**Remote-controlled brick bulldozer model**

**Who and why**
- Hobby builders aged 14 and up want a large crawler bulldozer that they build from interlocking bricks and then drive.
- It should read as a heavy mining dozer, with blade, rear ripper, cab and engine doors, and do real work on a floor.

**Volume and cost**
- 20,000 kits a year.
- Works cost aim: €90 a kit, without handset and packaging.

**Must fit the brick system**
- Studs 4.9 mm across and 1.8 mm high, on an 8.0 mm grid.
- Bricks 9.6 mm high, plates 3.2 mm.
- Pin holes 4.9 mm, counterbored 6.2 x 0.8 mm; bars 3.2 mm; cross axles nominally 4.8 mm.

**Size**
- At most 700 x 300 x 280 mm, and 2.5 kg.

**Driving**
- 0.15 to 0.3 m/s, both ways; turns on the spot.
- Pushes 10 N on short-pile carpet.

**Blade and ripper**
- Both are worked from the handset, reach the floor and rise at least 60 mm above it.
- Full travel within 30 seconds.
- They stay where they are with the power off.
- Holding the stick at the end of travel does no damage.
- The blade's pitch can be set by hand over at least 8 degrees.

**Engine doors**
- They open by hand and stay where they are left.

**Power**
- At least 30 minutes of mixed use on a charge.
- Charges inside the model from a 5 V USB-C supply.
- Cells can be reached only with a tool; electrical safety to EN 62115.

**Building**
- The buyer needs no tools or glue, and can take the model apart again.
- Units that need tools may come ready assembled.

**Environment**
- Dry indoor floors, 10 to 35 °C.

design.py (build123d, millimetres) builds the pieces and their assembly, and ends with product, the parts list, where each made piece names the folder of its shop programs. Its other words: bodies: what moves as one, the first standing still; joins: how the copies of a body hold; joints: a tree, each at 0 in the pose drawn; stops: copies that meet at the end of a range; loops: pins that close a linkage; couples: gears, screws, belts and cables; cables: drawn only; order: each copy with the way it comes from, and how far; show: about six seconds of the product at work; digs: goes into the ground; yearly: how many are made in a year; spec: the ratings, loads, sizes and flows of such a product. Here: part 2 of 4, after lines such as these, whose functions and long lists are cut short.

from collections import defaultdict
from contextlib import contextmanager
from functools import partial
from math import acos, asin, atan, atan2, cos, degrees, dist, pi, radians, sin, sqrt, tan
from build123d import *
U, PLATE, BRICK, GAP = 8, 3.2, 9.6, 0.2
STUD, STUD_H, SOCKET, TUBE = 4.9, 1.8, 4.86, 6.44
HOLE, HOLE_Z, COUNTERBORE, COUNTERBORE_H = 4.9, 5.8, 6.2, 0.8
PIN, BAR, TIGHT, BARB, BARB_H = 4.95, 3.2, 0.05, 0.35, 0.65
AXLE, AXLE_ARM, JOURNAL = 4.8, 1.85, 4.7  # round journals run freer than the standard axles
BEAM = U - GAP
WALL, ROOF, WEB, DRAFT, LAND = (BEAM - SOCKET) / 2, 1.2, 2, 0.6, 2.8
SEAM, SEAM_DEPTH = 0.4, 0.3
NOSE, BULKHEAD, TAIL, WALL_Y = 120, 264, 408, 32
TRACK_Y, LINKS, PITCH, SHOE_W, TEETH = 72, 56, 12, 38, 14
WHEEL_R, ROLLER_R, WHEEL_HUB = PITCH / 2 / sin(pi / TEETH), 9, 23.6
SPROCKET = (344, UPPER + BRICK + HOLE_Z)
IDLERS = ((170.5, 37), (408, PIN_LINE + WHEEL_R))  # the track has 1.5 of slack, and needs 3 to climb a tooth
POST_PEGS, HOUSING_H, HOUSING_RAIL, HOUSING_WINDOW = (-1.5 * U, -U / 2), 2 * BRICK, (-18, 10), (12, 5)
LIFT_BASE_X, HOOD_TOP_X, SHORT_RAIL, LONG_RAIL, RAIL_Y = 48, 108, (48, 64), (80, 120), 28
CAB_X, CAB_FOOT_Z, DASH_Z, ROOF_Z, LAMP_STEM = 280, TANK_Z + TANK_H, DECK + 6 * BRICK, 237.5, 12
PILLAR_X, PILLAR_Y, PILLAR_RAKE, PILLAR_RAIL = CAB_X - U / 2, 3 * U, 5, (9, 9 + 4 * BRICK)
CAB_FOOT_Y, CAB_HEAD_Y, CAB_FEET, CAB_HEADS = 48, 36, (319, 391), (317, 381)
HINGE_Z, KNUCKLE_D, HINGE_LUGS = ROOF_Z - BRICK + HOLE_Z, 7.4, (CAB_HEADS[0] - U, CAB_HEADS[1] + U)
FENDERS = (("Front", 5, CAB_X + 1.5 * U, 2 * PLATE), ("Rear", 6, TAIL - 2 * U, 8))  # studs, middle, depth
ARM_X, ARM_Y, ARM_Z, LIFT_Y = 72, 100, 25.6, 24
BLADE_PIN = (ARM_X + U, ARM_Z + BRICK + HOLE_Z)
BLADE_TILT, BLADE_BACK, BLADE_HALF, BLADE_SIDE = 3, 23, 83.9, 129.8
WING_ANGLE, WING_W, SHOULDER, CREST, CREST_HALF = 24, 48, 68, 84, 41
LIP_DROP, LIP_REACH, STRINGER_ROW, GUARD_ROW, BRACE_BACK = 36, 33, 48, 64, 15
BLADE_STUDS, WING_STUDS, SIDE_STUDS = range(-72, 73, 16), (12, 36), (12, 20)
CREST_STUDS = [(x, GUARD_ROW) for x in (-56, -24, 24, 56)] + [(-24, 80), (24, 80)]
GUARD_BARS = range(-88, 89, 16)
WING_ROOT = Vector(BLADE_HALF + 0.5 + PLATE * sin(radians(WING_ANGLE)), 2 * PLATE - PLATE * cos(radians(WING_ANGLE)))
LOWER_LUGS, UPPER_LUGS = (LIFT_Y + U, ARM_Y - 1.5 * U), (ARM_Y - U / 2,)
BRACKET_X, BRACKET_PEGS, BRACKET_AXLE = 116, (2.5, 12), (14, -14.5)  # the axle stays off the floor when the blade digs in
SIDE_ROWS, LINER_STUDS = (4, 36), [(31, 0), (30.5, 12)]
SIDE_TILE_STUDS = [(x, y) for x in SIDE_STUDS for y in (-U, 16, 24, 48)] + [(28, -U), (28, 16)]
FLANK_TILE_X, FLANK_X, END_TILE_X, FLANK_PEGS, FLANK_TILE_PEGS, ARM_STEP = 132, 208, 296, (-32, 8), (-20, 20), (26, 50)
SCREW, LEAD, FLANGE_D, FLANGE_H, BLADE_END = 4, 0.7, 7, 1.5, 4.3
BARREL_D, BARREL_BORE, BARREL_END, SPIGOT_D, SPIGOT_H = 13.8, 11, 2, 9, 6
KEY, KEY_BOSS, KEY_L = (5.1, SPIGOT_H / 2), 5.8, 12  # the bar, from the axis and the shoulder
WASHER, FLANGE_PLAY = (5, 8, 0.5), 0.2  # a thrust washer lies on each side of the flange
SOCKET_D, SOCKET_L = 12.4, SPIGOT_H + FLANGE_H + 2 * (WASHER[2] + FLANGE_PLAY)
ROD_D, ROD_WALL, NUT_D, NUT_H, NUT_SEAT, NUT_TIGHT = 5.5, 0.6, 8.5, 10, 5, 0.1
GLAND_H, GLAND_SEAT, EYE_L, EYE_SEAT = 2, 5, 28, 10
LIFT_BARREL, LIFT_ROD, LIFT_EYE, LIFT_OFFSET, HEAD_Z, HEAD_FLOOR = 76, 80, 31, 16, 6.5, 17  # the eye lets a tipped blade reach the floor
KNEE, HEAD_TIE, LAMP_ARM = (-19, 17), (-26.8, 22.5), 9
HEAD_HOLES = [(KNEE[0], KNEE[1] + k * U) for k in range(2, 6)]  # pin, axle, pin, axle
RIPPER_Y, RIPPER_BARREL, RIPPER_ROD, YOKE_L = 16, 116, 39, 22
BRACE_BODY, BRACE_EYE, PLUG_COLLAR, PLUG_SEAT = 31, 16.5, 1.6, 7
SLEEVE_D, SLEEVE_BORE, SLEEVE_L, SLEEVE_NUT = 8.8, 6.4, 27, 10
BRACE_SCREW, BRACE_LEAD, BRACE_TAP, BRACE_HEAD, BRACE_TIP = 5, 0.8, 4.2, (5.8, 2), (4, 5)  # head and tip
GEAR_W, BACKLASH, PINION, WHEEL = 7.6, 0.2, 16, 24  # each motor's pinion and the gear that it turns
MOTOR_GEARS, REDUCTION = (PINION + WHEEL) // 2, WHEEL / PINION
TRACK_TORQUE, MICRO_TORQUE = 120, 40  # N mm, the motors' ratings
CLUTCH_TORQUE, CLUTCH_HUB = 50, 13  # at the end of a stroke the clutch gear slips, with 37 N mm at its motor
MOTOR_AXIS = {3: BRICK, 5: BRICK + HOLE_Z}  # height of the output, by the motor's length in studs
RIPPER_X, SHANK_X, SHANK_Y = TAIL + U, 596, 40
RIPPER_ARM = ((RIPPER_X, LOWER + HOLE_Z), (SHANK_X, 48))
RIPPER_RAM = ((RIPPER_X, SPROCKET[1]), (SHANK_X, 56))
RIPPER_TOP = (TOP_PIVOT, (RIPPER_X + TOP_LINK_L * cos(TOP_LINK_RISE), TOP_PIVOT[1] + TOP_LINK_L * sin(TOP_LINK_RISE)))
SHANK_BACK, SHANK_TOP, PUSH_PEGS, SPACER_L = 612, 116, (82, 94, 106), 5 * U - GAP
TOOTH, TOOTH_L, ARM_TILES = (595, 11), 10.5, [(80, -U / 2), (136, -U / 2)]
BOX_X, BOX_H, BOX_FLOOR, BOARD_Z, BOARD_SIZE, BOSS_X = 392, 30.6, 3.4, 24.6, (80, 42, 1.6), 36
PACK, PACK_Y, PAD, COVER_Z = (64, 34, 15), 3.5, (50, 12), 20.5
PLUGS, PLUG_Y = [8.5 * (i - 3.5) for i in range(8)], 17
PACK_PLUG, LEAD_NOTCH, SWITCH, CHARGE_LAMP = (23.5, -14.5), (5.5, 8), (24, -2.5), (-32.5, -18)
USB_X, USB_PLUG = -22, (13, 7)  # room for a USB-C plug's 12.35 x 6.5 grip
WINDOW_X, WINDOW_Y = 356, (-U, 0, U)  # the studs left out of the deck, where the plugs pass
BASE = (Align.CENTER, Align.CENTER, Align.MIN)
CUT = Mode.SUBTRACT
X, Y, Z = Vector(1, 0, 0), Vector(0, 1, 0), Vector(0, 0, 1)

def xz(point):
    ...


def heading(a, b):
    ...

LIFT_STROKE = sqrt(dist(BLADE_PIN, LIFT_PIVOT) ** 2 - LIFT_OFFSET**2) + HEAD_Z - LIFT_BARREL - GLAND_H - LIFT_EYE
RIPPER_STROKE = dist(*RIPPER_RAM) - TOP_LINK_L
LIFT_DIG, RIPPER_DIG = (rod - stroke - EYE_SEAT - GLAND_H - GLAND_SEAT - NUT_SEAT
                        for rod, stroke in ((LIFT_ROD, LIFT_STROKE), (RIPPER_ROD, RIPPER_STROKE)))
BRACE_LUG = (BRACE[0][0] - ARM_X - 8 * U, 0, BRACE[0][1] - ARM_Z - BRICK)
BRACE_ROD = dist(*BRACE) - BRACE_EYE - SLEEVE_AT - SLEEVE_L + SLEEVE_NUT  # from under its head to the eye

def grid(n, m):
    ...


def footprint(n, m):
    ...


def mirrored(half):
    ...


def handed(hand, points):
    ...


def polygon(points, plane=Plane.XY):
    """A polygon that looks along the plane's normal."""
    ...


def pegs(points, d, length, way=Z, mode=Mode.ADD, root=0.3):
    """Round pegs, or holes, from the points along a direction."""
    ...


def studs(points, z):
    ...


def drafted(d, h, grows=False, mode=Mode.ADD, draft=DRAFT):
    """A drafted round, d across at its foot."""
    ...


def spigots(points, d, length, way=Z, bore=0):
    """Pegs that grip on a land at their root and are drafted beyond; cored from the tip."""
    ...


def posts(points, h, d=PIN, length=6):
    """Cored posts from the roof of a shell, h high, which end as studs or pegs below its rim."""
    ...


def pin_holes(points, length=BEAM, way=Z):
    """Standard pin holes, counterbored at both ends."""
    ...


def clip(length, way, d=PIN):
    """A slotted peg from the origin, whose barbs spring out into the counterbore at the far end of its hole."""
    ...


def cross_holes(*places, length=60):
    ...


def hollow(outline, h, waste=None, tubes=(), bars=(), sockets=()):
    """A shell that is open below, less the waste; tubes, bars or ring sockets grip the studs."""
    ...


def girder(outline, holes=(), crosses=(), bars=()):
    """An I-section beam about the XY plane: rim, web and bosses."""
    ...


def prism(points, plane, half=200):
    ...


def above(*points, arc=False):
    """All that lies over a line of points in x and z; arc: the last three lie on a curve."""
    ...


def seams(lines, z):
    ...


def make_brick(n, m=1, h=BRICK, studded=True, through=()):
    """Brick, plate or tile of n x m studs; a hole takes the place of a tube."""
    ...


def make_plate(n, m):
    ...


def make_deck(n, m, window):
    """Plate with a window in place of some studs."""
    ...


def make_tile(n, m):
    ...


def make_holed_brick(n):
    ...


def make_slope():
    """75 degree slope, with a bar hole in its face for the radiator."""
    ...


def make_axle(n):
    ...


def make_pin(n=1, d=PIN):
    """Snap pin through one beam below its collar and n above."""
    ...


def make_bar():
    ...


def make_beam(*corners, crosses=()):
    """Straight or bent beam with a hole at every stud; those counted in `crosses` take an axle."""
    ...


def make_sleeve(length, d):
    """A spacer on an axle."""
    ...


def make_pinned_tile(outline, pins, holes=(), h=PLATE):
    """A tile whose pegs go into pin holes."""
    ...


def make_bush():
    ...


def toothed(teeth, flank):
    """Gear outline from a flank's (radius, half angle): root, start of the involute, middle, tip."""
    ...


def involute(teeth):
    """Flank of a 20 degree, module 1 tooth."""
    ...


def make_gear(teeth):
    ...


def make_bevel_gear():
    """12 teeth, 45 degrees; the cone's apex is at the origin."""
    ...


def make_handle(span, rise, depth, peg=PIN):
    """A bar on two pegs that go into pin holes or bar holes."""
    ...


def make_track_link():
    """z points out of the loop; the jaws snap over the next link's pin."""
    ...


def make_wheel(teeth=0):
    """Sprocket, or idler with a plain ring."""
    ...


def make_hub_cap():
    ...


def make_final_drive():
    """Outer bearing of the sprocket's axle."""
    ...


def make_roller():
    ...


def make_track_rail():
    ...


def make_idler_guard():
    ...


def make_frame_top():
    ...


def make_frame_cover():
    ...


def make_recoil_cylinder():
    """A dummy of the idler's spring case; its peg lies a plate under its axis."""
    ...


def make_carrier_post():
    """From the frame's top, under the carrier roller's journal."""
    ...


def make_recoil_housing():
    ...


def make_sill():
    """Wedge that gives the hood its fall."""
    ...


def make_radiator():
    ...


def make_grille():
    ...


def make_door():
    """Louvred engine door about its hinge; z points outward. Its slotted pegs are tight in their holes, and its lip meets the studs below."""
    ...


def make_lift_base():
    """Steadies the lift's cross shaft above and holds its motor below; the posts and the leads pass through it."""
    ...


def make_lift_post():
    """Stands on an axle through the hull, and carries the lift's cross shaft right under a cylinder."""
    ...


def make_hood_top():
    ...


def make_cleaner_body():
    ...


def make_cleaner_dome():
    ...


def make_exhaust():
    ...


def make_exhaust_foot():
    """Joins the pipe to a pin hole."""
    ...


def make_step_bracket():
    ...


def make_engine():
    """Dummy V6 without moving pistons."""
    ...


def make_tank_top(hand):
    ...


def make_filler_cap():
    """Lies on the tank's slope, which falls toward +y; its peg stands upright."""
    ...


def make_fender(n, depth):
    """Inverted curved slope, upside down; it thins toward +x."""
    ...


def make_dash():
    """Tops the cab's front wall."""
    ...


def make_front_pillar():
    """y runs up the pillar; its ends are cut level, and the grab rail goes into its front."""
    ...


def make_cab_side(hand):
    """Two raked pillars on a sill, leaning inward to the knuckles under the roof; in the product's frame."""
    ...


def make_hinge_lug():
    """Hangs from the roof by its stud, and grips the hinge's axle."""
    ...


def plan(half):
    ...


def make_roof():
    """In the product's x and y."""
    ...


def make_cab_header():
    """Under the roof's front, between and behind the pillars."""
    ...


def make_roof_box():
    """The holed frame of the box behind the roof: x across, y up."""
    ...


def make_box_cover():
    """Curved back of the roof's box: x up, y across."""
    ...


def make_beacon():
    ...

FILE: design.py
def make_seat():
    with BuildPart() as waste:
        add(prism([(-30, 8), (6, 8), (12, 45), (-30, 45)], Plane.XZ))
        for s in (-1, 1):
            add(prism([(s * y, z) for y, z in ((8, 45), (9, 30), (24, 24), (24, 45))], Plane.YZ))
    with BuildPart() as seat:
        add(hollow(footprint(5, 5), 4 * BRICK, waste.part, sockets=[(x, y) for x in (-U, 0) for y in (-U, U)]))
        seams([((-20, y), (5, y)) for y in (-12, 12)], 8)
    return seat.part


def make_seat_base():
    """The ribbed suspension under the seat."""
    with BuildPart() as waste:
        with BuildSketch(Plane.XY.offset(3.6)), Locations((-U, 0)), GridLocations(0, U, 1, 4):
            Rectangle(7, 2.6)
        extrude(amount=BRICK, taper=-DRAFT)
    with BuildPart() as base:
        add(hollow(footprint(2, 5), BRICK, waste.part, sockets=[(U / 2, y) for y in (-U, U)]))
        studs(grid(2, 5), BRICK)
    return base.part


def make_lamp_holder(stem=LAMP_STEM, peg=PIN, depth=LAND):
    """Holds a 3 mm LED along z; its peg points along x."""
    with BuildPart() as holder:
        Cylinder(BEAM / 2, 6)
        pegs([(0, 0, 3)], STUD - 0.02, STUD_H)
        pegs([(3, 0, 0)], 4, stem - 3, X)
        pegs([(stem, 0, 0)], 7, 1.6, -X, root=0)
        pegs([(stem, 0, 0)], peg, depth, X)
        Hole((3 - TIGHT) / 2)
    return holder.part


def make_lens():
    return hollow([(-6.5, -4.2), (6.5, -4.2), (6.5, 4.2), (-6.5, 4.2)], 5, sockets=[(0, 0)])


# ---------------------------------------------------------------- blade: x across, y up, z forward

def crest_outline(bottom):
    return mirrored([(BLADE_HALF, bottom), (BLADE_HALF, SHOULDER), (CREST_HALF, CREST)])


def lip(top, plan):
    """The lip, whose face runs from the height `top` forward and down."""
    tip, edge = top + LIP_REACH, -U / 2
    with BuildPart() as lip_:
        add(prism([(edge + 1, 0), (edge + 1, PLATE), (edge - 0.1, PLATE), (edge - 0.2, top + 0.1), (-LIP_DROP, tip),
                   (-LIP_DROP, tip - 3), (edge - 2, top - 1), (edge - 1.8, 0)], Plane.YZ))
        extrude(polygon(plan), 2 * LIP_REACH, taper=DRAFT, mode=Mode.INTERSECT)
    return lip_.part


def make_blade_plate():
    with BuildPart() as plate:
        add(hollow(crest_outline(GAP / 2 - U / 2), PLATE, sockets=[(x, y) for x in BLADE_STUDS for y in (0, 16, STRINGER_ROW, GUARD_ROW)]))
        studs([(x, y + 28) for x, y in grid(21, 8)] + CREST_STUDS, PLATE)
        add(lip(2 * PLATE, mirrored([(73, -LIP_DROP), (BLADE_HALF - 1, -3)])))
        with BuildPart(mode=CUT):
            add(lip(2 * PLATE, mirrored([(U, -40), (U, -7)])).moved(Pos(0, 0, 3 - SEAM_DEPTH)))
            Box(SEAM, 100, 100, mode=Mode.INTERSECT)
    return plate.part


def make_crest_tile():
    with BuildPart() as tile:
        add(hollow(crest_outline(GUARD_ROW - BEAM / 2), PLATE, sockets=CREST_STUDS))
        seams([((x, 60), (x, CREST)) for x in (-40, 40)] + [((-40, SHOULDER), (40, SHOULDER))], PLATE)
    return tile.part


def make_wing(hand):
    side = partial(handed, hand)
    with BuildPart() as wing:
        add(hollow(side([(0.4, -3.9), (WING_W, -3.9), (WING_W, 53), (0.4, SHOULDER + 1)]), PLATE,
                   sockets=side([(x, y) for x in WING_STUDS for y in (0, STRINGER_ROW)])))
        add(lip(PLATE, side([(5, -3), (WING_W - 0.2, -3), (WING_W - 0.2, -LIP_DROP), (3.6, -LIP_DROP)])))
        seams([side([(0, 44), (WING_W, 44)]), side([(32, 44), (32, 60)])], PLATE)
    return wing.part


def make_side_plate(hand):
    """Carries tiles outside and a liner inside; x points forward when hand is 1."""
    with BuildPart() as plate:
        add(hollow(handed(hand, [(8.1, -11.9), (44, -11.9), (28, 51.9), (8.1, 51.9)]), PLATE,
                   sockets=handed(hand, [(x, y) for x in SIDE_STUDS for y in (0, STRINGER_ROW)] + LINER_STUDS)))
        studs(handed(hand, SIDE_TILE_STUDS), PLATE)
    return plate.part


def make_wedge_tile(hand):
    """Its studs' row is x = 0."""
    half = 2 * U - GAP / 2
    return hollow(handed(hand, [(-BEAM / 2, -half), (2 * U, -half), (U, half), (-BEAM / 2, half)]), PLATE, sockets=[(0, -1.5 * U), (0, 1.5 * U)])


def make_side_liner(hand):
    """Closes the corner between side plate, wing and lip."""
    with BuildPart() as liner:
        add(hollow(handed(hand, [(26.5, -3.5), (41, -19.5), (41, -8), (35, 18), (26.5, 18)]), 2 * PLATE))
        posts(handed(hand, LINER_STUDS), 2 * PLATE, STUD, STUD_H)
    return liner.part


def make_stringer(lugs, reach, bars=()):
    """Beam behind the blade: x across, y forward. Its studs carry plate, wings and side plates."""
    along = Vector(cos(radians(WING_ANGLE)), sin(radians(WING_ANGLE)))
    back = [p for x in lugs for p in ((x - 2.9, -9), (x - 2.9, 3 - reach), (x + 2.9, 3 - reach), (x + 2.9, -9))]
    tip = WING_ROOT.Y + (BLADE_SIDE - WING_ROOT.X) * tan(radians(WING_ANGLE))
    half = [*back, (104, -9), (BLADE_SIDE, 6), (BLADE_SIDE, tip), (WING_ROOT.X, WING_ROOT.Y), (BLADE_HALF + 0.3, 0)]
    with BuildPart() as stringer:
        add(girder(polygon(mirrored(half)), bars=bars))
        pegs([(x, 0) for x in BLADE_STUDS], STUD, STUD_H, Y)
        for s in (-1, 1):
            pegs([(s * p.X, p.Y) for p in (WING_ROOT + along * x for x in WING_STUDS)], STUD, STUD_H, Vector(-s * along.Y, along.X))
            pegs([(s * BLADE_SIDE, y) for y in SIDE_STUDS], STUD, STUD_H, X * s)
        eyes = [(s * x, -reach, 0) for x in lugs for s in (-1, 1)]
        pegs(eyes, 7.6, 3.1, X, root=3.1)
        pegs(eyes, HOLE, U / 2, X, CUT, U / 2)
    return stringer.part


def make_lip_bracket():
    """Skid behind a wing's lip: x forward, y up."""
    with BuildPart() as bracket:
        add(girder(polygon([(0, -BEAM / 2), (13.7, -BEAM / 2), (14, -5.5), (42.5, -29.5), (36, -32), (24, -31), (0, -12)]), crosses=[BRACKET_AXLE]))
        pegs([(x, -BEAM / 2) for x in BRACKET_PEGS], BAR + TIGHT, 7, Y)
    return bracket.part


def make_guard_beam():
    with BuildPart() as beam:
        add(girder(polygon(mirrored([(92, -BEAM), (92, 0)])), bars=[(x, -U / 2) for x in GUARD_BARS]))
        pegs([(x, 0) for x in BLADE_STUDS], STUD, STUD_H, Y)
    return beam.part


def make_guard():
    def top(x):
        return 108 - max(abs(x) - 40, 0) / 4

    with BuildPart() as guard:
        for x in GUARD_BARS:
            pegs([(x, GUARD_ROW - 3, 0)], BAR + TIGHT, top(x) - GUARD_ROW + 3, Y)
            with Locations((x, top(x) - 10, 0)):
                Box(5.6, 12, 4)
            with Locations((x, top(x), 0)):
                Box(5, 5.4, 4.2)
        for a, b in zip(GUARD_BARS, GUARD_BARS[1:]):
            run = Vector(b - a, top(b) - top(a))
            pegs([(a, top(a), 0)], BAR, run.length, run.normalized())
    return guard.part


def make_arm_beam():
    """Holed brick 1x16 with a lug for the brace, so that blade pin and brace pull on one piece."""
    x, _, z = BRACE_LUG
    with BuildPart() as beam:
        add(make_holed_brick(16))
        with Locations((x, 0, BRICK)):
            Box(2 * U, U, U, align=BASE, mode=CUT)
        with BuildPart():
            with BuildSketch(Plane.XZ):
                with Locations((x, z)):
                    Circle(BEAM / 2)
                Polygon((x - 5, BRICK - 0.2), (x + 5, BRICK - 0.2), (x + 3.8, z + 0.7), (x - 3.8, z + 0.7), align=None)
            extrude(amount=U, both=True)
            extrude(polygon(footprint(16, 1)), 3 * BRICK, taper=DRAFT, mode=Mode.INTERSECT)
        pin_holes([BRACE_LUG], way=Y)
        pegs([(x, 0, BRICK + 1)], 2.2, U, Y, CUT, U)
    return beam.part


def make_arm_nose(hand):
    """The pointed front of a push arm's outer row, about the blade's pin."""
    top, bottom, back = BRICK - HOLE_Z, ARM_Z - BLADE_PIN[1], 3 * U - GAP / 2
    outline = [(GAP / 2 - U, top), (GAP / 2 - U, -1), (3.5, -10.5), (3.5, bottom), (back, bottom), (back, top)]
    return make_pinned_tile(handed(hand, outline), handed(hand, [(U, 0), (2 * U, 0)]), h=BEAM)


def make_arm_cap():
    """Two plates high, and chamfered at its -x end."""
    return hollow(footprint(8, 2), 2 * PLATE, above((-34, 2.2), (-22, 7.4)), sockets=[(x, y) for x in (-12, 4, 28) for y in (-4, 4)])


def make_arm_hump():
    return hollow(footprint(13, 2), 13, above((-56, 8), (-4, 12.4), (56, 5), arc=True), sockets=[(x, y) for x in (-32, 0, 32) for y in (-4, 4)])


def make_arm_flank(hand):
    """The deep middle of a push arm's side, which reaches forward under the front tile."""
    end, step = END_TILE_X - 4 * U - FLANK_X - GAP / 2, FLANK_TILE_X + 3.5 * U - FLANK_X + GAP / 2
    outline = [(-64, -17.5), (end, -14), (end, 9), (30, 13), (0, 15), (step, 12), (step, -U - GAP / 2), (-64, -U - GAP / 2)]
    return make_pinned_tile(handed(hand, outline), handed(hand, [(x, 0) for x in FLANK_PEGS]), handed(hand, [(x, 0) for x in ARM_STEP]))


def make_brace_body():
    """About its pin on the push arm, along x. The sleeve's plug snaps through its end into the window."""
    shoulder = BRACE_BODY - BEAM + COUNTERBORE_H
    with BuildPart() as body:
        with BuildSketch():
            Circle(BEAM / 2)
            Polygon(*plan([(BEAM / 2, 0), (4.6, 12), (4.6, 17), (6.6, 22), (6.6, BRACE_BODY)]), align=None)
        extrude(amount=BEAM / 2, taper=DRAFT)
        with BuildSketch():
            with Locations(((12.6 + shoulder) / 2, 0)):
                Rectangle(shoulder - 12.6, 6.2)
            with Locations((27.5, -4.5), (27.5, 4.5)):
                Circle(1)
        extrude(amount=U, taper=-DRAFT, mode=CUT)
        mirror(about=Plane.XY)
        pin_holes([(0, 0), (U, 0)])
        pegs([(BRACE_BODY, 0, 0)], HOLE, U, -X, CUT)
    return body.part


def make_brace_plug():
    """Closes the sleeve, and turns in the body."""
    with BuildPart() as plug:
        pegs([(0, 0, 0)], SLEEVE_D, PLUG_COLLAR, -Z, root=0)
        spigots([(0, 0, 0)], SLEEVE_BORE + TIGHT, PLUG_SEAT)
        with Locations((0, 0, -PLUG_COLLAR)):
            clip(U - GAP / 2, -Z, JOURNAL)
        Hole(1.4)
    return plug.part


def make_brace_sleeve(hole=BRACE_SCREW):
    """The far end is tapped; the rod's head runs in the bore behind it."""
    with BuildPart() as sleeve:
        drafted(SLEEVE_D, SLEEVE_L)
        pegs([(0, 0, 0)], SLEEVE_BORE, LAND, Z, CUT)
        with Locations((0, 0, LAND)):
            drafted(SLEEVE_BORE, SLEEVE_L - SLEEVE_NUT - LAND, mode=CUT)
        pegs([(0, 0, SLEEVE_L - SLEEVE_NUT)], BRACE_SCREW + GAP, 2, Z, CUT)
        if hole == BRACE_SCREW:
            Hole(hole / 2)
        else:
            with Locations((0, 0, SLEEVE_L - SLEEVE_NUT)):
                drafted(hole, SLEEVE_NUT, mode=CUT)
    return sleeve.part


def make_brace_rod():
    with BuildPart() as rod:
        pegs([(0, 0, 0)], *BRACE_HEAD, -Z, root=0)
        pegs([(0, 0, 0)], BRACE_SCREW, BRACE_ROD, root=0)
        pegs([(0, 0, BRACE_ROD)], *BRACE_TIP, root=0)
    return rod.part


def make_brace_eye():
    """Connector about its axle on the blade; its socket lies along x."""
    with BuildPart() as eye:
        with Locations((0, 0), (U, 0)):
            drafted(BEAM + 0.4, BEAM / 2, draft=1.5)
        mirror(about=Plane.XY)
        pegs([(0, 0, 0)], BEAM - 0.4, BRACE_EYE, X, root=0)
        with Locations(*[Rot(turn, 0, 0) * Pos(0, 0, LAND) for turn in (0, 180)]):
            drafted(AXLE, 2, True, CUT, 12)
        cross_holes(Pos())
        pin_holes([(U, 0)])
        pegs([(BRACE_EYE, 0, 0)], BRACE_TIP[0] - TIGHT, BRACE_TIP[1] + 2, -X, CUT)
    return eye.part

# ---------------------------------------------------------------- actuators: z runs from the eye to the head

def make_barrel(length):
    with BuildPart() as barrel:
        with Locations((0, 0, -length)):
            drafted(BARREL_D, length)
            Cylinder(BARREL_BORE / 2, LAND, align=BASE, mode=CUT)
        with Locations((0, 0, LAND - length)):
            drafted(BARREL_BORE, length - BARREL_END - LAND, mode=CUT)
        spigots([(0, 0, 0)], SPIGOT_D, SPIGOT_H)
        with Locations(Pos(0, 0, SPIGOT_H) * Rot(180, 0, 0)):
            drafted(HOLE, SPIGOT_H + BARREL_END + 1, True, CUT)
        pegs([(KEY[0], 0, KEY[1])], BAR + TIGHT, U, Y, CUT, U)
    return barrel.part


def make_gland(plug=False):
    """Guides the rod; as a plug it carries the eye of a dummy cylinder."""
    with BuildPart() as gland:
        pegs([(0, 0, 0)], BARREL_D, GLAND_H, -Z, root=0)
        spigots([(0, 0, 0)], BARREL_BORE + TIGHT, GLAND_SEAT)
        if plug:
            spigots([(0, 0, -GLAND_H)], ROD_D, 7, -Z, 3)
            drafted(6.2, GLAND_SEAT, True, CUT)
        else:
            Hole(ROD_D / 2 + 0.1)
    return gland.part


def screw_sizes(barrel, seat, gear):
    """Heights of tip, journal, both faces of the flange and both ends of the blade; the gear sits at `seat`."""
    under = SPIGOT_H + WASHER[2] + FLANGE_PLAY
    return 4 - barrel, 1, under, under + FLANGE_H, seat, seat + gear


LIFT_SCREW = screw_sizes(LIFT_BARREL, HEAD_FLOOR - HEAD_Z + 0.2, GEAR_W)
RIPPER_SCREW = screw_sizes(RIPPER_BARREL, YOKE_L - 7.9, 3.7)


def make_screw(sizes):
    """Its flange takes the thrust both ways, and its flat end turns with a gear's cross hole."""
    tip, neck, under, _, seat, end = sizes
    with BuildPart() as screw:
        pegs([(0, 0, tip)], SCREW, neck - tip, root=0)
        pegs([(0, 0, neck)], JOURNAL, seat - neck, root=0)
        pegs([(0, 0, under)], FLANGE_D, FLANGE_H, root=0)
        with Locations((0, 0, seat)):
            Box(BLADE_END, AXLE_ARM, end - seat, align=BASE)
    return screw.part


def make_nut():
    with BuildPart() as nut:
        Cylinder(NUT_D / 2, NUT_H, align=BASE)
        chamfer(edges().filter_by(GeomType.CIRCLE).sort_by(Axis.Z)[0], 0.3)
        Hole(SCREW / 2)
        pegs([(0, 0, 0)], ROD_D - NUT_TIGHT, NUT_SEAT, Z, CUT)
    return nut.part


def make_rod(length):
    with BuildPart() as rod:
        Cylinder(ROD_D / 2, length, align=BASE)
        Hole(ROD_D / 2 - ROD_WALL)
    return rod.part


def make_washer():
    bore, outside, thickness = WASHER
    with BuildPart() as washer:
        Cylinder(outside / 2, thickness, align=BASE)
        Hole(bore / 2)
    return washer.part


def make_eye(length=EYE_L):
    """Its cross hole lies along y, its socket along z."""
    with BuildPart() as eye:
        with Locations(Rot(90, 0, 0), Rot(-90, 0, 0)):
            drafted(BEAM, (BEAM - GAP) / 2, draft=1.5)
            with Locations((0, 0, LAND)):
                drafted(AXLE, 2, True, CUT, 12)
        pegs([(0, 0, 2)], BEAM - 0.3, length - 2, root=0)
        pegs([(0, 0, length)], ROD_D - TIGHT, EYE_SEAT, -Z, CUT)
        with Locations(Pos(0, 0, length) * Rot(180, 0, 0)):
            drafted(4.6, length - 4, mode=CUT)
        cross_holes(Rot(90, 0, 0))
    return eye.part


def make_gear_case(hand):
    """On top of a lift cylinder, about the pivot: y along the cylinder. Its lug, toward hand * z, is pinned between the head's beams."""
    # The gear pair lies at the knee and stands out behind the bent beam
    half, floor, roof = U - GAP / 2, HEAD_FLOOR, HEAD_FLOOR + U
    (pin, axle), key = HEAD_HOLES[:2], (KEY[0] - LIFT_OFFSET, HEAD_Z + KEY[1])
    with BuildPart() as case:
        extrude(polygon([(-25.2, floor - 2), (4.2, floor - 2), (4.2, floor), (-23.6, floor), (-23.6, roof), (4.2, roof),
                         (4.2, roof + 2), (-25.2, roof + 2)]), half, taper=DRAFT)
        with Locations(HEAD_TIE):
            drafted(6, half)
        with Locations(key):
            drafted(KEY_BOSS, KEY_L / 2)
        mirror(about=Plane.XY)
        pegs([(-LIFT_OFFSET, HEAD_Z, 0)], SOCKET_D, floor - HEAD_Z - 1, Y, root=0)
        pegs([(0, U + 0.1, 0)], BEAM, floor - U - 1, Y, root=0)
        with BuildSketch():
            with Locations(axle):
                Circle(BEAM / 2)
                Rectangle(BEAM, axle[1] - roof - 1, align=(Align.CENTER, Align.MAX))
        extrude(amount=hand * half, taper=DRAFT)
        pegs([(-LIFT_OFFSET, HEAD_Z, 0)], SPIGOT_D - TIGHT, SOCKET_L, Y, CUT)
        pegs([(-LIFT_OFFSET, U, 0)], HOLE, floor - U + 0.5, Y, CUT)
        pegs([(0, U, 0)], HOLE, roof, Y, CUT)
        pegs([key, HEAD_TIE], BAR, U, Z, CUT, U)
        pegs([(pin[0], roof + 3.4)], 1.8, U, Z, CUT, U)
        pin_holes([(*pin, hand * U / 2)])
        cross_holes(Pos(axle))
    return case.part


def make_tie_bar():
    half = LIFT_Y - U + GAP / 2
    with BuildPart() as bar:
        Cylinder(2.1, 2 * half)
        for way in (Z, -Z):
            pegs([way * half], 5.4, 4, -way, root=0)
            pegs([way * half], BAR + TIGHT, U, way)
    return bar.part


def make_yoke(grips=False):
    """Carries a pair of ripper cylinders, along y, on an axle along x."""
    outer, inner = WALL_Y - U / 2 - GAP / 2, WALL_Y - U + GAP / 2
    with BuildPart() as yoke:
        extrude(polygon(mirrored([(inner, YOKE_L - 2.4), (inner, -5), (outer, -5), (outer, YOKE_L)])), 6.5, taper=DRAFT)
        mirror(about=Plane.XY)
        with BuildSketch(Plane.YZ):
            Circle(BEAM / 2)
            Polygon((0, -3.85), (YOKE_L - 3, -6.6), (YOKE_L + 1, -6.6), (YOKE_L + 1, 6.6), (YOKE_L - 3, 6.6), (0, 3.85), align=None)
        extrude(amount=40, both=True, mode=Mode.INTERSECT)
        seats = [(-RIPPER_Y, YOKE_L, 0), (RIPPER_Y, YOKE_L, 0)]
        with Locations(*[Pos(seat) * Rot(90, 0, 0) * Pos(0, 0, SOCKET_L + 1) for seat in seats]):
            Cone(SOCKET_D / 2, 3.6, 2, align=BASE)
        keys = [(s * (RIPPER_Y - KEY[0]), YOKE_L - KEY[1]) for s in (-1, 1)]
        with BuildPart():
            with Locations(*keys):
                drafted(KEY_BOSS, KEY_L / 2)
            mirror(about=Plane.XY)
        for d, depth, mode in ((SOCKET_D, SOCKET_L + 1, Mode.ADD), (BEAM, YOKE_L - U, Mode.ADD),
                               (SPIGOT_D - TIGHT, SOCKET_L, CUT), (HOLE, YOKE_L, CUT)):
            pegs(seats, d, depth, -Y, mode, 0)
        pegs(keys, BAR, U, Z, CUT, U)
        if grips:
            cross_holes(Rot(0, 90, 0))
        else:
            pegs([(0, 0, 0)], HOLE, 40, X, CUT, 40)
    return yoke.part


# ---------------------------------------------------------------- ripper

def make_ripper_arm():
    """A deep girder with slim ends, tiled on its outer side."""
    length, low = dist(*RIPPER_ARM), BEAM / 2 - 2 * U + GAP
    with BuildSketch() as outline:
        with Locations((length / 2, 0)):
            SlotCenterToCenter(length, BEAM)
        Polygon((20, 0), (20, -BEAM / 2), (44, low), (length - 12, low), (length - 2, -BEAM / 2), (length - 2, 0), align=None)
    return girder(outline.face(), holes=[(length, 0), (2 * U, 0), *[(x + dx, y) for x, y in ARM_TILES for dx in FLANK_TILE_PEGS]], crosses=[(0, 0)])


def make_tooth():
    """Round-tipped; its foot is cemented to the shank."""
    with BuildPart() as tooth:
        Cone(BEAM / 2, 2.2, TOOTH_L, align=BASE)
        fillet(edges().filter_by(GeomType.CIRCLE).sort_by(Axis.Z)[-1], 2)
        pegs([(0, 0, 0)], BAR, 4, Z, CUT)
    return tooth.part


def make_shank():
    hx, hz = RIPPER_TOP[1]
    outline = [(605, TOOTH[1]), (SHANK_BACK, 38), (SHANK_BACK, SHANK_TOP), (hx + 8, hz + 4.2),
               (hx - 2, hz + 4.2), (hx - 4.4, hz + 2), (hx - 4.4, hz - 2), (hx - 2, hz - 4.2), (hx + 3, hz - 4.2),
               (598, SHANK_TOP), (591.8, SHANK_TOP), (591.8, 40), (589, 34), (590, TOOTH[1])]
    with BuildPart() as shank:
        add(girder(polygon(outline), holes=[RIPPER_TOP[1], RIPPER_RAM[1], *[(SHANK_X + 2, z) for z in PUSH_PEGS]],
                   crosses=[RIPPER_ARM[1]]))
        pegs([(SHANK_BACK, SHANK_TOP - dz) for dz in (4, 12)], STUD, STUD_H, X)
        pegs([TOOTH], BAR + TIGHT, 3.6, -Y)
        seats = [(SHANK_BACK - 4, SHANK_TOP - dz) for dz in (12, 60)]
        with BuildPart():
            with Locations(*seats):
                drafted(5.9, BEAM / 2, draft=2)
            studs(seats, BEAM / 2)
            with Locations(*[(*p, WEB / 2) for p in seats]):
                drafted(2.4, BEAM, True, CUT, 2)
            mirror(about=Plane.XY)
    return shank.part


def make_push_plate():
    """Between two shanks: x across, y up."""
    half = (SHANK_Y - U) / 2
    with BuildPart() as plate:
        Box(2 * half, 40, 2.4)
        for way in (X, -X):
            ends = [way * half + Y * (z - PUSH_PEGS[1]) for z in PUSH_PEGS[::2]]
            pegs(ends, PIN, 3.8, way, root=3)
    return plate.part


# ---------------------------------------------------------------- electrics

def make_motor(n):
    """Brick-system gear motor, 3 x n studs; its output looks along -y."""
    h = 2 * BRICK if n == 3 else 3 * BRICK
    with BuildPart() as motor:
        Box(3 * U - GAP, n * U - GAP, h, align=BASE)
        pegs(grid(3, n), SOCKET, 2, Z, CUT)
        studs([(x, y) for x, y in grid(3, n) if y <= 0], h)
        pegs([(0, GAP / 2 - n * U / 2, MOTOR_AXIS[n])], U + 0.1, U + 0.1, Y, CUT)
    return motor.part


def make_motor_hub():
    with BuildPart() as hub:
        Cylinder(U / 2, U)
        cross_holes(Pos())
    return hub.part


def make_clutch_gear():
    """The toothed case of a brick-system clutch gear; its steel spring grips the hub inside."""
    with BuildPart() as gear:
        extrude(toothed(WHEEL, involute(WHEEL)), 3, both=True)
        Hole(CLUTCH_HUB / 2)
    return gear.part


def make_clutch_hub():
    with BuildPart() as hub:
        Cylinder(CLUTCH_HUB / 2, 6)
        Cylinder(3.7, GEAR_W)
        cross_holes(Pos())
    return hub.part


def make_battery_box():
    """The pack lies in a bay of its own, under a cover; the charging socket looks out at the back."""
    bay = COVER_Z - BOX_FLOOR
    with BuildPart() as box:
        add(hollow(footprint(11, 6), BOX_FLOOR - 0.2, sockets=[(x, y) for x in (-32, 0, 32) for y in (-12, 12)]))
        with BuildPart():
            extrude(polygon(footprint(11, 6)), BOX_H, taper=DRAFT)
            with BuildSketch(Plane.XY.offset(BOX_H)):
                Rectangle(84.6, 44.6)
            extrude(amount=BOX_FLOOR - BOX_H, taper=DRAFT, mode=CUT)
            Box(100, 60, 4.4, mode=CUT)
        with BuildSketch(Plane.XY.offset(BOX_FLOOR)):
            with Locations((0, PACK_Y - PACK[1] / 2 - 1.3)):
                Rectangle(50, 1.6)
            with Locations(*[(x, PACK_Y + PACK[1] / 2 + 1.5) for x in (-24, 0, 24)]):
                Rectangle(1.6, 2)
        extrude(amount=bay, taper=DRAFT)
        with Locations((-BOSS_X, 0, BOX_FLOOR), (BOSS_X, 0, BOX_FLOOR)):
            drafted(6.6, bay)
        pegs([(-BOSS_X, 0, COVER_Z), (BOSS_X, 0, COVER_Z)], 2.3, 10, -Z, CUT)
        with BuildSketch(Plane.XY.offset(BOARD_Z + BOARD_SIZE[2] + 1.6 - USB_PLUG[1] / 2)), Locations((USB_X, -23)):
            Rectangle(USB_PLUG[0], 4)
        extrude(amount=2 * U, taper=-DRAFT, mode=CUT)
    return box.part


def lead_notch():
    """The corner where the pack's lead comes up."""
    with Locations((BOARD_SIZE[0] / 2, -BOARD_SIZE[1] / 2)):
        Box(2 * LEAD_NOTCH[0], 2 * LEAD_NOTCH[1], 2 * U, mode=CUT)


def make_pack_cover():
    """Walls the pack off from the solder pins; its rims carry the board's long edges."""
    rise, bosses = BOARD_Z - COVER_Z, [(-BOSS_X, 0), (BOSS_X, 0)]
    with BuildPart() as cover:
        Box(83.6, 43.6, ROOF, align=BASE)
        with BuildSketch(), GridLocations(0, BOARD_SIZE[1] - 1.2, 1, 2):
            Rectangle(64, 1.2)
        extrude(amount=rise, taper=DRAFT)
        with Locations(*bosses):
            drafted(6.4, rise)
            drafted(3.3, rise, mode=CUT)
        lead_notch()
    return cover.part


def make_box_lid():
    with BuildPart() as lid:
        Box(87.2, 47.2, 1.6, align=BASE)
        with Locations(*[Pos(x, 0, 0) * Rot(180, 0, 0) for x in (-BOSS_X, BOSS_X)]):
            drafted(6, BOX_H - BOARD_Z - BOARD_SIZE[2])
            drafted(3.2, U, True, CUT, 1.5)
            Hole(1.6)
        with Locations((0, PLUG_Y - 0.5, 0)):
            Box(70, 8, 4, mode=CUT)
        with Locations((PACK_PLUG[0] + 4.5, PACK_PLUG[1], 0)):  # a closed hood over the pack's plug
            Box(18, 14, 3, align=BASE)
            Box(15, 11, 1.6, align=BASE, mode=CUT)
        with Locations(CHARGE_LAMP):
            Hole(1.5)
        with Locations(SWITCH):  # room for a fingertip
            Box(16, 10, 4, mode=CUT)
    return lid.part


def make_board():
    with BuildPart() as board:
        Box(*BOARD_SIZE, align=BASE)
        with Locations((-BOSS_X, 0), (BOSS_X, 0)):
            Hole(1.6)
        lead_notch()
    return board.part


def make_pack():
    with BuildPart() as pack:
        Box(*PACK, align=BASE)
        fillet(edges().filter_by(Axis.X), 3)
    return pack.part


def make_pad():
    """Holds the pack down and lets it swell; drawn as fitted, squeezed from 3 mm."""
    with BuildPart() as pad:
        Box(*PAD, COVER_Z - BOX_FLOOR - PACK[2], align=BASE)
    return pad.part


def make_tapping_screw():
    with BuildPart() as screw:
        Cylinder(2.75, 2.4, align=BASE)
        chamfer(edges().sort_by(Axis.Z)[-1], 1)
        pegs([(0, 0, 0)], 2.9, 19, -Z)
    return screw.part


def make_led():
    with BuildPart() as led:
        pegs([(0, 0, 1)], 3, 4.16, root=0)
        fillet(edges().sort_by(Axis.Z)[-1], 1.49)
        Cylinder(1.9, 1, align=BASE)
        with Locations((-1.25, 0, -2), (1.25, 0, -2)):
            Box(0.5, 0.5, 4)
    return led.part


# ---------------------------------------------------------------- the kit's parts list

YELLOW, BLACK, GREY, DARK = "#f2bf1c plastic", "#1d1d20 plastic", "#8b8e93 plastic", "#4a4c50 plastic"
ACETAL = "acetal (POM)"
MAKERS, PIECES, SIZES = {}, {}, {}


def made(name, maker, finish=YELLOW, material="ABS", size=None, **words):
    """size: studs along, studs across, and the height of the top studs if there are any."""
    folder = name.lower().removeprefix("black ").replace(" ", "_")
    MAKERS[name], SIZES[name] = maker, size
    PIECES[name] = {"folder": folder, "material": material, "finish": finish, **words}


def bought(name, maker, sold_as, size=None, **words):
    MAKERS[name], SIZES[name], PIECES[name] = maker, size, {"bought": sold_as, **words}


def thread(male, z0, z1, d=SCREW, pitch=LEAD):
    return [{"male": male, "d": d, "pitch": pitch, "from": [0, 0, z0], "to": [0, 0, z1]}]


for m, n in [(1, n) for n in (1, 2, 3, 4, 7, 12, 16)] + [(2, 4), (2, 7), (2, 23), (4, 6), (4, 8)]:
    made(f"Brick {m}x{n}", partial(make_brick, n, m), size=(n, m, BRICK))
for m, n in ((1, 1), (1, 8), (2, 7)):
    made(f"Black brick {m}x{n}", partial(make_brick, n, m), BLACK, size=(n, m, BRICK))
for n in (1, 2, 4, 16):
    made(f"Holed brick 1x{n}", partial(make_holed_brick, n), size=(n, 1, BRICK))
for n in (2, 8):
    made(f"Black holed brick 1x{n}", partial(make_holed_brick, n), BLACK, size=(n, 1, BRICK))
made("Brick 2x3", partial(make_brick, 3, 2), GREY, size=(3, 2, BRICK))
for m, n in ((1, 3), (2, 5), (3, 3), (9, 18), (6, 21)):
    made(f"Plate {m}x{n}", partial(make_plate, n, m), size=(n, m, PLATE))
made("Lower deck", partial(make_deck, 18, 9, [(WINDOW_X - TAIL + 9 * U, y) for y in WINDOW_Y]), size=(18, 9, PLATE))
made("Upper deck", partial(make_deck, 21, 6, [(y, CAB_X + 8 * U - WINDOW_X) for y in WINDOW_Y]), size=(21, 6, PLATE))
for m, n in ((1, 4), (1, 8), (2, 8), (2, 11), (4, 7)):
    made(f"Tile {m}x{n}", partial(make_tile, n, m), size=(n, m, None))
for m, n in ((1, 7), (2, 3), (4, 7)):
    made(f"Black tile {m}x{n}", partial(make_tile, n, m), BLACK, size=(n, m, None))
for n in (2, 3, 5, 9, 10, 11):
    made(f"Axle {n}L", partial(make_axle, n), "#3a3b3e plastic", ACETAL)
for n, finish in ((12, BLACK), (16, GREY), (20, BLACK), (24, "#d2b887 plastic")):
    made(f"Gear {n}T", partial(make_gear, n), finish, "PA6" if n < 20 else ACETAL)
for name, finish, sizes in (("Hood handle", YELLOW, (2 * BRICK, 9, 7)), ("Cab rail", BLACK, (PILLAR_RAIL[1] - PILLAR_RAIL[0], 6, 6)),
                            ("Housing rail", YELLOW, (HOUSING_RAIL[1] - HOUSING_RAIL[0], 5, 3)),
                            ("Short rail", BLACK, (SHORT_RAIL[1] - SHORT_RAIL[0], 9, 3, BAR + TIGHT)),
                            ("Long rail", BLACK, (LONG_RAIL[1] - LONG_RAIL[0], 7, 6)),
                            ("Arm step", BLACK, (ARM_STEP[1] - ARM_STEP[0], 10, 3))):
    made(name, partial(make_handle, *sizes), finish)
SIDES = {-1: "left", 1: "right"}
for s, side in SIDES.items():
    made(f"Tank top {side}", partial(make_tank_top, s), size=(14, 5, None))
    made(f"Cab side {side}", partial(make_cab_side, s), BLACK)
    made(f"Wing {side}", partial(make_wing, -s))
    made(f"Side plate {side}", partial(make_side_plate, s))
    made(f"Wedge tile {side}", partial(make_wedge_tile, s))
    made(f"Side liner {side}", partial(make_side_liner, -s))
    made(f"Arm nose {side}", partial(make_arm_nose, -s))
    made(f"Arm flank {side}", partial(make_arm_flank, -s))
    made(f"Gear case {side}", partial(make_gear_case, -s), BLACK)
for end, n, _, depth in FENDERS:
    made(f"{end} fender", partial(make_fender, n, depth))
for name, barrel, rod, sizes, finish in (("Lift", LIFT_BARREL, LIFT_ROD, LIFT_SCREW, BLACK),
                                         ("Ripper", RIPPER_BARREL, RIPPER_ROD, RIPPER_SCREW, YELLOW)):
    made(f"{name} barrel", partial(make_barrel, barrel), finish)
    made(f"{name} screw", partial(make_screw, sizes), "steel", "stainless steel 304", threads=thread(True, sizes[0], sizes[1] - 1.5))
    made(f"{name} rod", partial(make_rod, rod), "aluminium", "aluminium 6061-T6")
made("Nut", make_nut, "brass", "brass C360", threads=thread(False, NUT_SEAT, NUT_H))
made("Gland", make_gland)
made("Black gland", make_gland, BLACK)
made("Link plug", partial(make_gland, True))
made("Eye", make_eye, BLACK)
made("Lift eye", partial(make_eye, LIFT_EYE), BLACK)
made("Bar", make_bar, BLACK)
made("Bevel gear", make_bevel_gear, BLACK, ACETAL)
made("Pin", make_pin, BLACK, ACETAL)
made("Long pin", partial(make_pin, 2), "#1f3fa8 plastic", ACETAL)
made("Pivot pin", partial(make_pin, 1, JOURNAL), GREY, ACETAL)
made("Bush", make_bush)
made("Black bush", make_bush, BLACK)
made("Slope", make_slope, size=(2, 1, None))
made("Track link", make_track_link, "#e0a616 plastic", ACETAL)
made("Sprocket", partial(make_wheel, TEETH))
made("Idler", make_wheel)
made("Hub cap", make_hub_cap)
made("Final drive", make_final_drive)
made("Roller", make_roller)

made("Track rail", make_track_rail)
made("Idler guard", make_idler_guard, size=(7, 1, None))
made("Frame top", make_frame_top, size=(20, 5, None))
made("Frame cover", make_frame_cover, size=(5, 1, None))
made("Recoil cylinder", make_recoil_cylinder)
made("Recoil housing", make_recoil_housing, size=(6, 3, None))
made("Carrier post", make_carrier_post)
made("Sill", make_sill, size=(18, 1, None))
made("Radiator", make_radiator)
made("Grille", make_grille, BLACK)
made("Door", make_door)
made("Lift base", make_lift_base, BLACK, size=(6, 9, None))
made("Lift post", make_lift_post, BLACK)
made("Hood top", make_hood_top, BLACK, size=(9, 9, None))
made("Cleaner body", make_cleaner_body, BLACK)
made("Cleaner dome", make_cleaner_dome, BLACK)
made("Exhaust", make_exhaust, BLACK)
made("Exhaust foot", make_exhaust_foot, BLACK)
made("Step bracket", make_step_bracket)
made("Engine", make_engine, GREY, size=(8, 5, None))
made("Filler cap", make_filler_cap, BLACK)
made("Dash", make_dash, size=(7, 1, None))
made("Front pillar", make_front_pillar, BLACK)
made("Hinge lug", make_hinge_lug, BLACK)
made("Hinge sleeve", partial(make_sleeve, (CAB_HEADS[1] - CAB_HEADS[0] - U) / 2 - GAP, KNUCKLE_D), BLACK)
made("Cab header", make_cab_header, BLACK)
made("Roof box", make_roof_box, BLACK)
made("Box cover", make_box_cover, BLACK)
made("Seat base", make_seat_base, GREY, size=(2, 5, BRICK))
made("Roof", make_roof, BLACK)
made("Beacon", make_beacon, "#f07818 plastic", "PC")
made("Seat", make_seat, "#1f4030 plastic", size=(5, 5, None))
made("Lamp holder", make_lamp_holder)
made("Lamp arm", partial(make_lamp_holder, LAMP_ARM, 3 + TIGHT, 9), BLACK)
made("Lens", make_lens, "clear", "PC")
made("Blade plate", make_blade_plate)
made("Crest tile", make_crest_tile)
made("Lower stringer", partial(make_stringer, LOWER_LUGS, BLADE_BACK, [(s * BRACKET_X, z) for s in SIDES for z in BRACKET_PEGS]))
made("Upper stringer", partial(make_stringer, UPPER_LUGS, BRACE_BACK))
made("Guard beam", make_guard_beam)
made("Guard", make_guard, BLACK)
made("Arm beam", make_arm_beam, size=(16, 1, BRICK))
made("Arm cap", make_arm_cap, size=(8, 2, None))
made("Arm hump", make_arm_hump, size=(13, 2, None))
made("Flank tile", partial(make_pinned_tile, footprint(7, 2), [(x, 0) for x in FLANK_TILE_PEGS]))
made("End tile", partial(make_pinned_tile, mirrored([(4 * U - GAP / 2, -13), (4 * U - GAP / 2, 9)]), [(-3 * U, 0), (3 * U, 0)]))
made("Brace body", make_brace_body, DARK)
made("Brace plug", make_brace_plug, DARK, ACETAL)
made("Brace sleeve", make_brace_sleeve, "#b4b7bd plastic", threads=thread(False, SLEEVE_L - SLEEVE_NUT + 2, SLEEVE_L, BRACE_SCREW, BRACE_LEAD))
made("Brace rod", make_brace_rod, "blackened steel", "cold-heading steel C10C", threads=thread(True, 1.5, BRACE_ROD, BRACE_SCREW, BRACE_LEAD))
made("Brace eye", make_brace_eye, BLACK)
made("Lift beam", partial(make_beam, (0, 0), KNEE, HEAD_HOLES[3], crosses=(6, 8)), BLACK)
made("Beam 4L", partial(make_beam, (0, 0), (0, 3 * U), crosses=(1, 3)), BLACK)
made("Beam 2L", partial(make_beam, (0, 0), (0, -U)), BLACK)
made("Angle beam", partial(make_beam, (0, 0), (2 * U, 0), (2 * U, -U), crosses=(0,)), BLACK)
made("Tie bar", make_tie_bar, BLACK)
made("Ram yoke", make_yoke, BLACK)
made("Link yoke", partial(make_yoke, True), BLACK)
made("Ripper arm", make_ripper_arm)
made("Arm spacer", partial(make_sleeve, SPACER_L, BEAM))
made("Shank", make_shank)
made("Tooth", make_tooth)
made("Push plate", make_push_plate)
made("Lip bracket", make_lip_bracket)
made("Battery box", make_battery_box, DARK, size=(11, 6, None))
made("Pack cover", make_pack_cover, DARK)
made("Box lid", make_box_lid, DARK)
made("Board", make_board, "green", "FR4")
for name, n, sold_as, grams in (("Track motor", 5, f"brick-system gear motor 3 x 5 studs 7.4 V 3 W 120 rpm {TRACK_TORQUE} N mm", 42),
                                ("Micro motor", 3, f"brick-system gear motor 3 x 3 studs 7.4 V 1.5 W 200 rpm {MICRO_TORQUE} N mm", 16)):
    bought(name, partial(make_motor, n), sold_as, (3, n, None), finish=GREY, material="ABS", grams=grams)
    bought(f"{name} hub", make_motor_hub, sold_as, finish="#e8641b plastic", material=ACETAL, grams=0.5)
for name, maker in (("Clutch gear", make_clutch_gear), ("Clutch hub", make_clutch_hub)):
    bought(name, maker, f"brick-system clutch gear {WHEEL} teeth module 1, slips at {CLUTCH_TORQUE} N mm", finish=BLACK, material=ACETAL, grams=1.5)
bought("Battery pack", make_pack, "lithium pack 7.4 V 900 mAh with protection circuit, centre tap and 10k thermistor, JST PH 4",
       finish="#2f62b5 plastic", material="PVC", grams=52)
bought("Pack pad", make_pad, "self-adhesive foam pad 50 x 12 x 3", finish="black rubber", material="foam", grams=0.2)
bought("Thrust washer", make_washer, "PTFE washer 5 x 8 x 0.5", finish="white plastic", material="PTFE", grams=0.03)
bought("Lid screw", make_tapping_screw, "TAPPING 2.9x19")
bought("LED", make_led, "LED 3")


# ---------------------------------------------------------------- building steps

PLACES, BODIES, STUD_SEATS = defaultdict(list), defaultdict(list, frame=[]), defaultdict(list)
JOINS, JOINTS, COUPLES, LOOPS, STOPS, CABLES, STEPS = [], [], [], [], [], [], [[]]
WORLD, ARMS = Pos(), "push arms"


def put(piece, place, on=(), way=Z, body="frame", travel=150, join="press"):
    """Adds a copy, joined to the copies in `on`, that comes from `way` (None: with the copy before)."""
    PLACES[piece].append(place)
    name = f"{piece}-{len(PLACES[piece])}"
    BODIES[body].append(name)
    JOINS.extend([name, other, join] for other in on)
    if way is None:
        STEPS[-1][-1]["put"].append(name)
    else:
        STEPS[-1].append({"put": [name], "from": list(way), "travel": travel})
    return name


@contextmanager
def aside(name, way=Z, travel=150):
    """What is put inside is built apart, and comes from `way` as one."""
    STEPS.append([])
    yield
    steps = STEPS.pop()
    STEPS[-1] += [{"group": name, "steps": steps}, {"put": ["@" + name], "from": list(way), "travel": travel}]


def grip(name, place, cells, z):
    """Joins a copy to what meets it stud to socket in these cells."""
    for x, y in cells:
        seat = STUD_SEATS[tuple(round(v, 1) for v in (place * Pos(x, y, z)).position)]
        JOINS.extend([name, other, "press"] for other in seat if [name, other, "press"] not in JOINS)
        seat.append(name)


def axis(place, local=Z):
    return (place * Pos(local)).position - place.position


def lay(piece, x, y, z, turn=0, frame=WORLD, on=(), body="frame", up=1):
    """Presses an element on the stud grid of a frame."""
    n, m, top = SIZES[piece]
    place = frame * Pos(x, y, z) * Rot(0, 0, turn)
    name = put(piece, place, on, axis(frame) * up, body)
    for level in (0, top) if top else (0,):
        grip(name, place, grid(n, m), level)
    return name


def course(lengths, x, y, z, frame=WORLD, body="frame"):
    """A row of bricks from x: lengths in studs, H for a holed brick, _ for a gap. Gives the holed ones."""
    holed = []
    for word in lengths.split():
        n = int(word.lstrip("H_"))
        if word[0] != "_":
            name = lay(f"{'Holed brick' if word[0] == 'H' else 'Brick'} 1x{n}", x + n * U / 2, y, z, 0, frame, body=body)
            holed += [name] * (word[0] == "H")
        x += n * U
    return holed


def along(origin, x, y):
    return Plane(origin, x_dir=x, z_dir=x.cross(y)).location


def across(point, y=0, turn=0):
    """A frame at (x, z) whose z points to the left, turned about it."""
    return Pos(point[0], y, point[1]) * Rot(90, 0, 0) * Rot(0, 0, turn)


def link_frame(a, angle):
    return Pos(a[0], 0, a[1]) * Rot(0, 90 - angle, 0)


def facing(point, y, s):
    """A frame at (x, z) whose y points up and whose z points out on side s."""
    return along((point[0], y, point[1]), X * -s, Z)


def hinge(name, place, way=Y, on="frame", **words):
    JOINTS.append({"name": name, "type": "hinge", "on": on, "moves": name, "at": list(place.position), "axis": list(way), **words})


def couple(follows, drive, ratio, *between):
    COUPLES.append({"follows": follows, "drive": drive, "ratio": ratio, "between": list(between)})


def loop(a, b, point, y=0):
    LOOPS.append({"between": [a, b], "at": [point[0], y, point[1]], "axis": list(Y)})


def mesh(turn, teeth, other_teeth, towards):
    """The angle of a gear that meshes with one at `turn`, seen from it in the direction `towards`."""
    return towards + 180 - (180 - teeth * (towards - turn)) / other_teeth


def motor(kind, name, place, shaft, shaft_turn, on=(), **words):
    """A motor with the pinion on its output, meshed with the gear at `shaft`. Gives motor and pinion."""
    n = SIZES[kind][1]
    out, mouth = axis(place, -Y), place * Pos(0, GAP / 2 - n * U / 2, MOTOR_AXIS[n])
    turn = mesh(shaft_turn, WHEEL, PINION, heading(shaft, xz(mouth)))

    def at(distance):
        return across(xz(mouth), mouth.position.Y + out.Y * distance, turn)

    case = put(kind, place, on)
    grip(case, place, grid(3, n), 0)
    hub = put(f"{kind} hub", at(-U / 2), way=None, body=name)
    axle = put("Axle 2L", at(0), [hub], out, name)
    hinge(name, at(-U / 2), **words)
    MOTOR_LEADS[name] = place * Pos(0, n // 2 * U, (2 if n == 3 else 3) * BRICK)
    return case, put(f"Gear {PINION}T", at(U / 2 + GAP / 2), [axle], out, name)


def clutch(place, way, body):
    """Gives the gear and its hub, which turn as one until a rod meets its stop."""
    return put("Clutch gear", place, way=way, body=body), put("Clutch hub", place, way=None, body=body)


def reach(turns, below):
    """A motor's range for its cross shaft's turns; under 0 blade or teeth dig in."""
    return [-turns * below * REDUCTION, turns * REDUCTION]


def prop(case, x, y, z, pieces):
    """A stack from a motor up to the deck, which holds it down against its pinion's force."""
    for k, piece in enumerate(pieces):
        lay(piece, x, y, z, on=[] if k else [case])
        z += SIZES[piece][2]


def pin_barrel(place, seat, body):
    """The bar that locks a barrel in its seat."""
    put("Bar", place * Pos(KEY[0], 0, KEY[1]) * Rot(90, 0, 0), [seat], axis(place, Y), body, 40)


def actuator(kind, place, spin, turn, cylinders, rods, screw_body, seat, gear):
    """A screw actuator whose barrel, turned by `spin`, is pinned in `seat`, and whose screw ends in `gear`. Gives its eye."""
    length, rod_l, eye, eye_l, stroke, dig = {"Lift": (LIFT_BARREL, LIFT_ROD, "Lift eye", LIFT_EYE, LIFT_STROKE, LIFT_DIG),
                                              "Ripper": (RIPPER_BARREL, RIPPER_ROD, "Eye", EYE_L, RIPPER_STROKE, RIPPER_DIG)}[kind]
    out, mouth = -axis(place), place * Pos(0, 0, -length)
    put("Thrust washer", place * Pos(0, 0, SOCKET_L - WASHER[2]), way=out, body=cylinders)
    with aside(screw_body, out):
        barrel = put(f"{kind} barrel", place * Rot(0, 0, spin), [seat], body=cylinders)
        put("Thrust washer", place * Pos(0, 0, SPIGOT_H), way=-out, body=cylinders)
        screw = put(f"{kind} screw", place * Rot(0, 0, turn), [gear], -out, screw_body)
        with aside(f"{screw_body} rod", out):
            nut = put("Nut", mouth * Pos(0, 0, GLAND_SEAT + dig), body=rods)
            rod = put(f"{kind} rod", mouth * Pos(0, 0, GLAND_SEAT + dig + NUT_SEAT - rod_l), [nut], out, rods)
        gland = put("Black gland" if kind == "Lift" else "Gland", mouth, [barrel], out, cylinders)
        eye = put(eye, mouth * Pos(0, 0, -GLAND_H - stroke - eye_l), [rod], out, rods)
    pin_barrel(place * Rot(0, 0, spin), seat, cylinders)
    if not any(joint["name"] == rods for joint in JOINTS):
        JOINTS.append({"name": rods, "type": "slide", "on": cylinders, "moves": rods, "at": list(mouth.position),
                       "axis": list(-out), "range": [-dig, stroke], "holds_by": [screw, nut]})
        STOPS.extend([{"joint": rods, "at": -dig, "between": [nut, gland]}, {"joint": rods, "at": stroke, "between": [eye, gland]}])
    hinge(screw_body, place, out, cylinders)
    couple(rods, screw_body, LEAD / 360, nut, screw)
    return eye


def lamp(holder, place, seat, body="frame"):
    ahead = axis(place)
    with aside(f"lamp {len(LAMP_LEADS) + 1}", -axis(place, X)):
        name = put(holder, place, [seat], body=body)
        put("LED", place * Pos(0, 0, -4), [name], -ahead, body)
        put("Lens", place * Pos(0, 0, 3) * Rot(0, 0, 0 if body != "frame" else 90), [name], ahead, body)
    LAMP_LEADS.append(place * Pos(0, 0, -U))


MOTOR_LEADS, LAMP_LEADS = {}, []

# The pins of the track lie on a loop round both idlers and the sprocket, which leaves the floor just ahead of the first roller.
with BuildSketch() as track_loop:
    Polygon(IDLERS[0], (204, IDLERS[1][1]), IDLERS[1], SPROCKET, align=None)
    offset(amount=WHEEL_R)
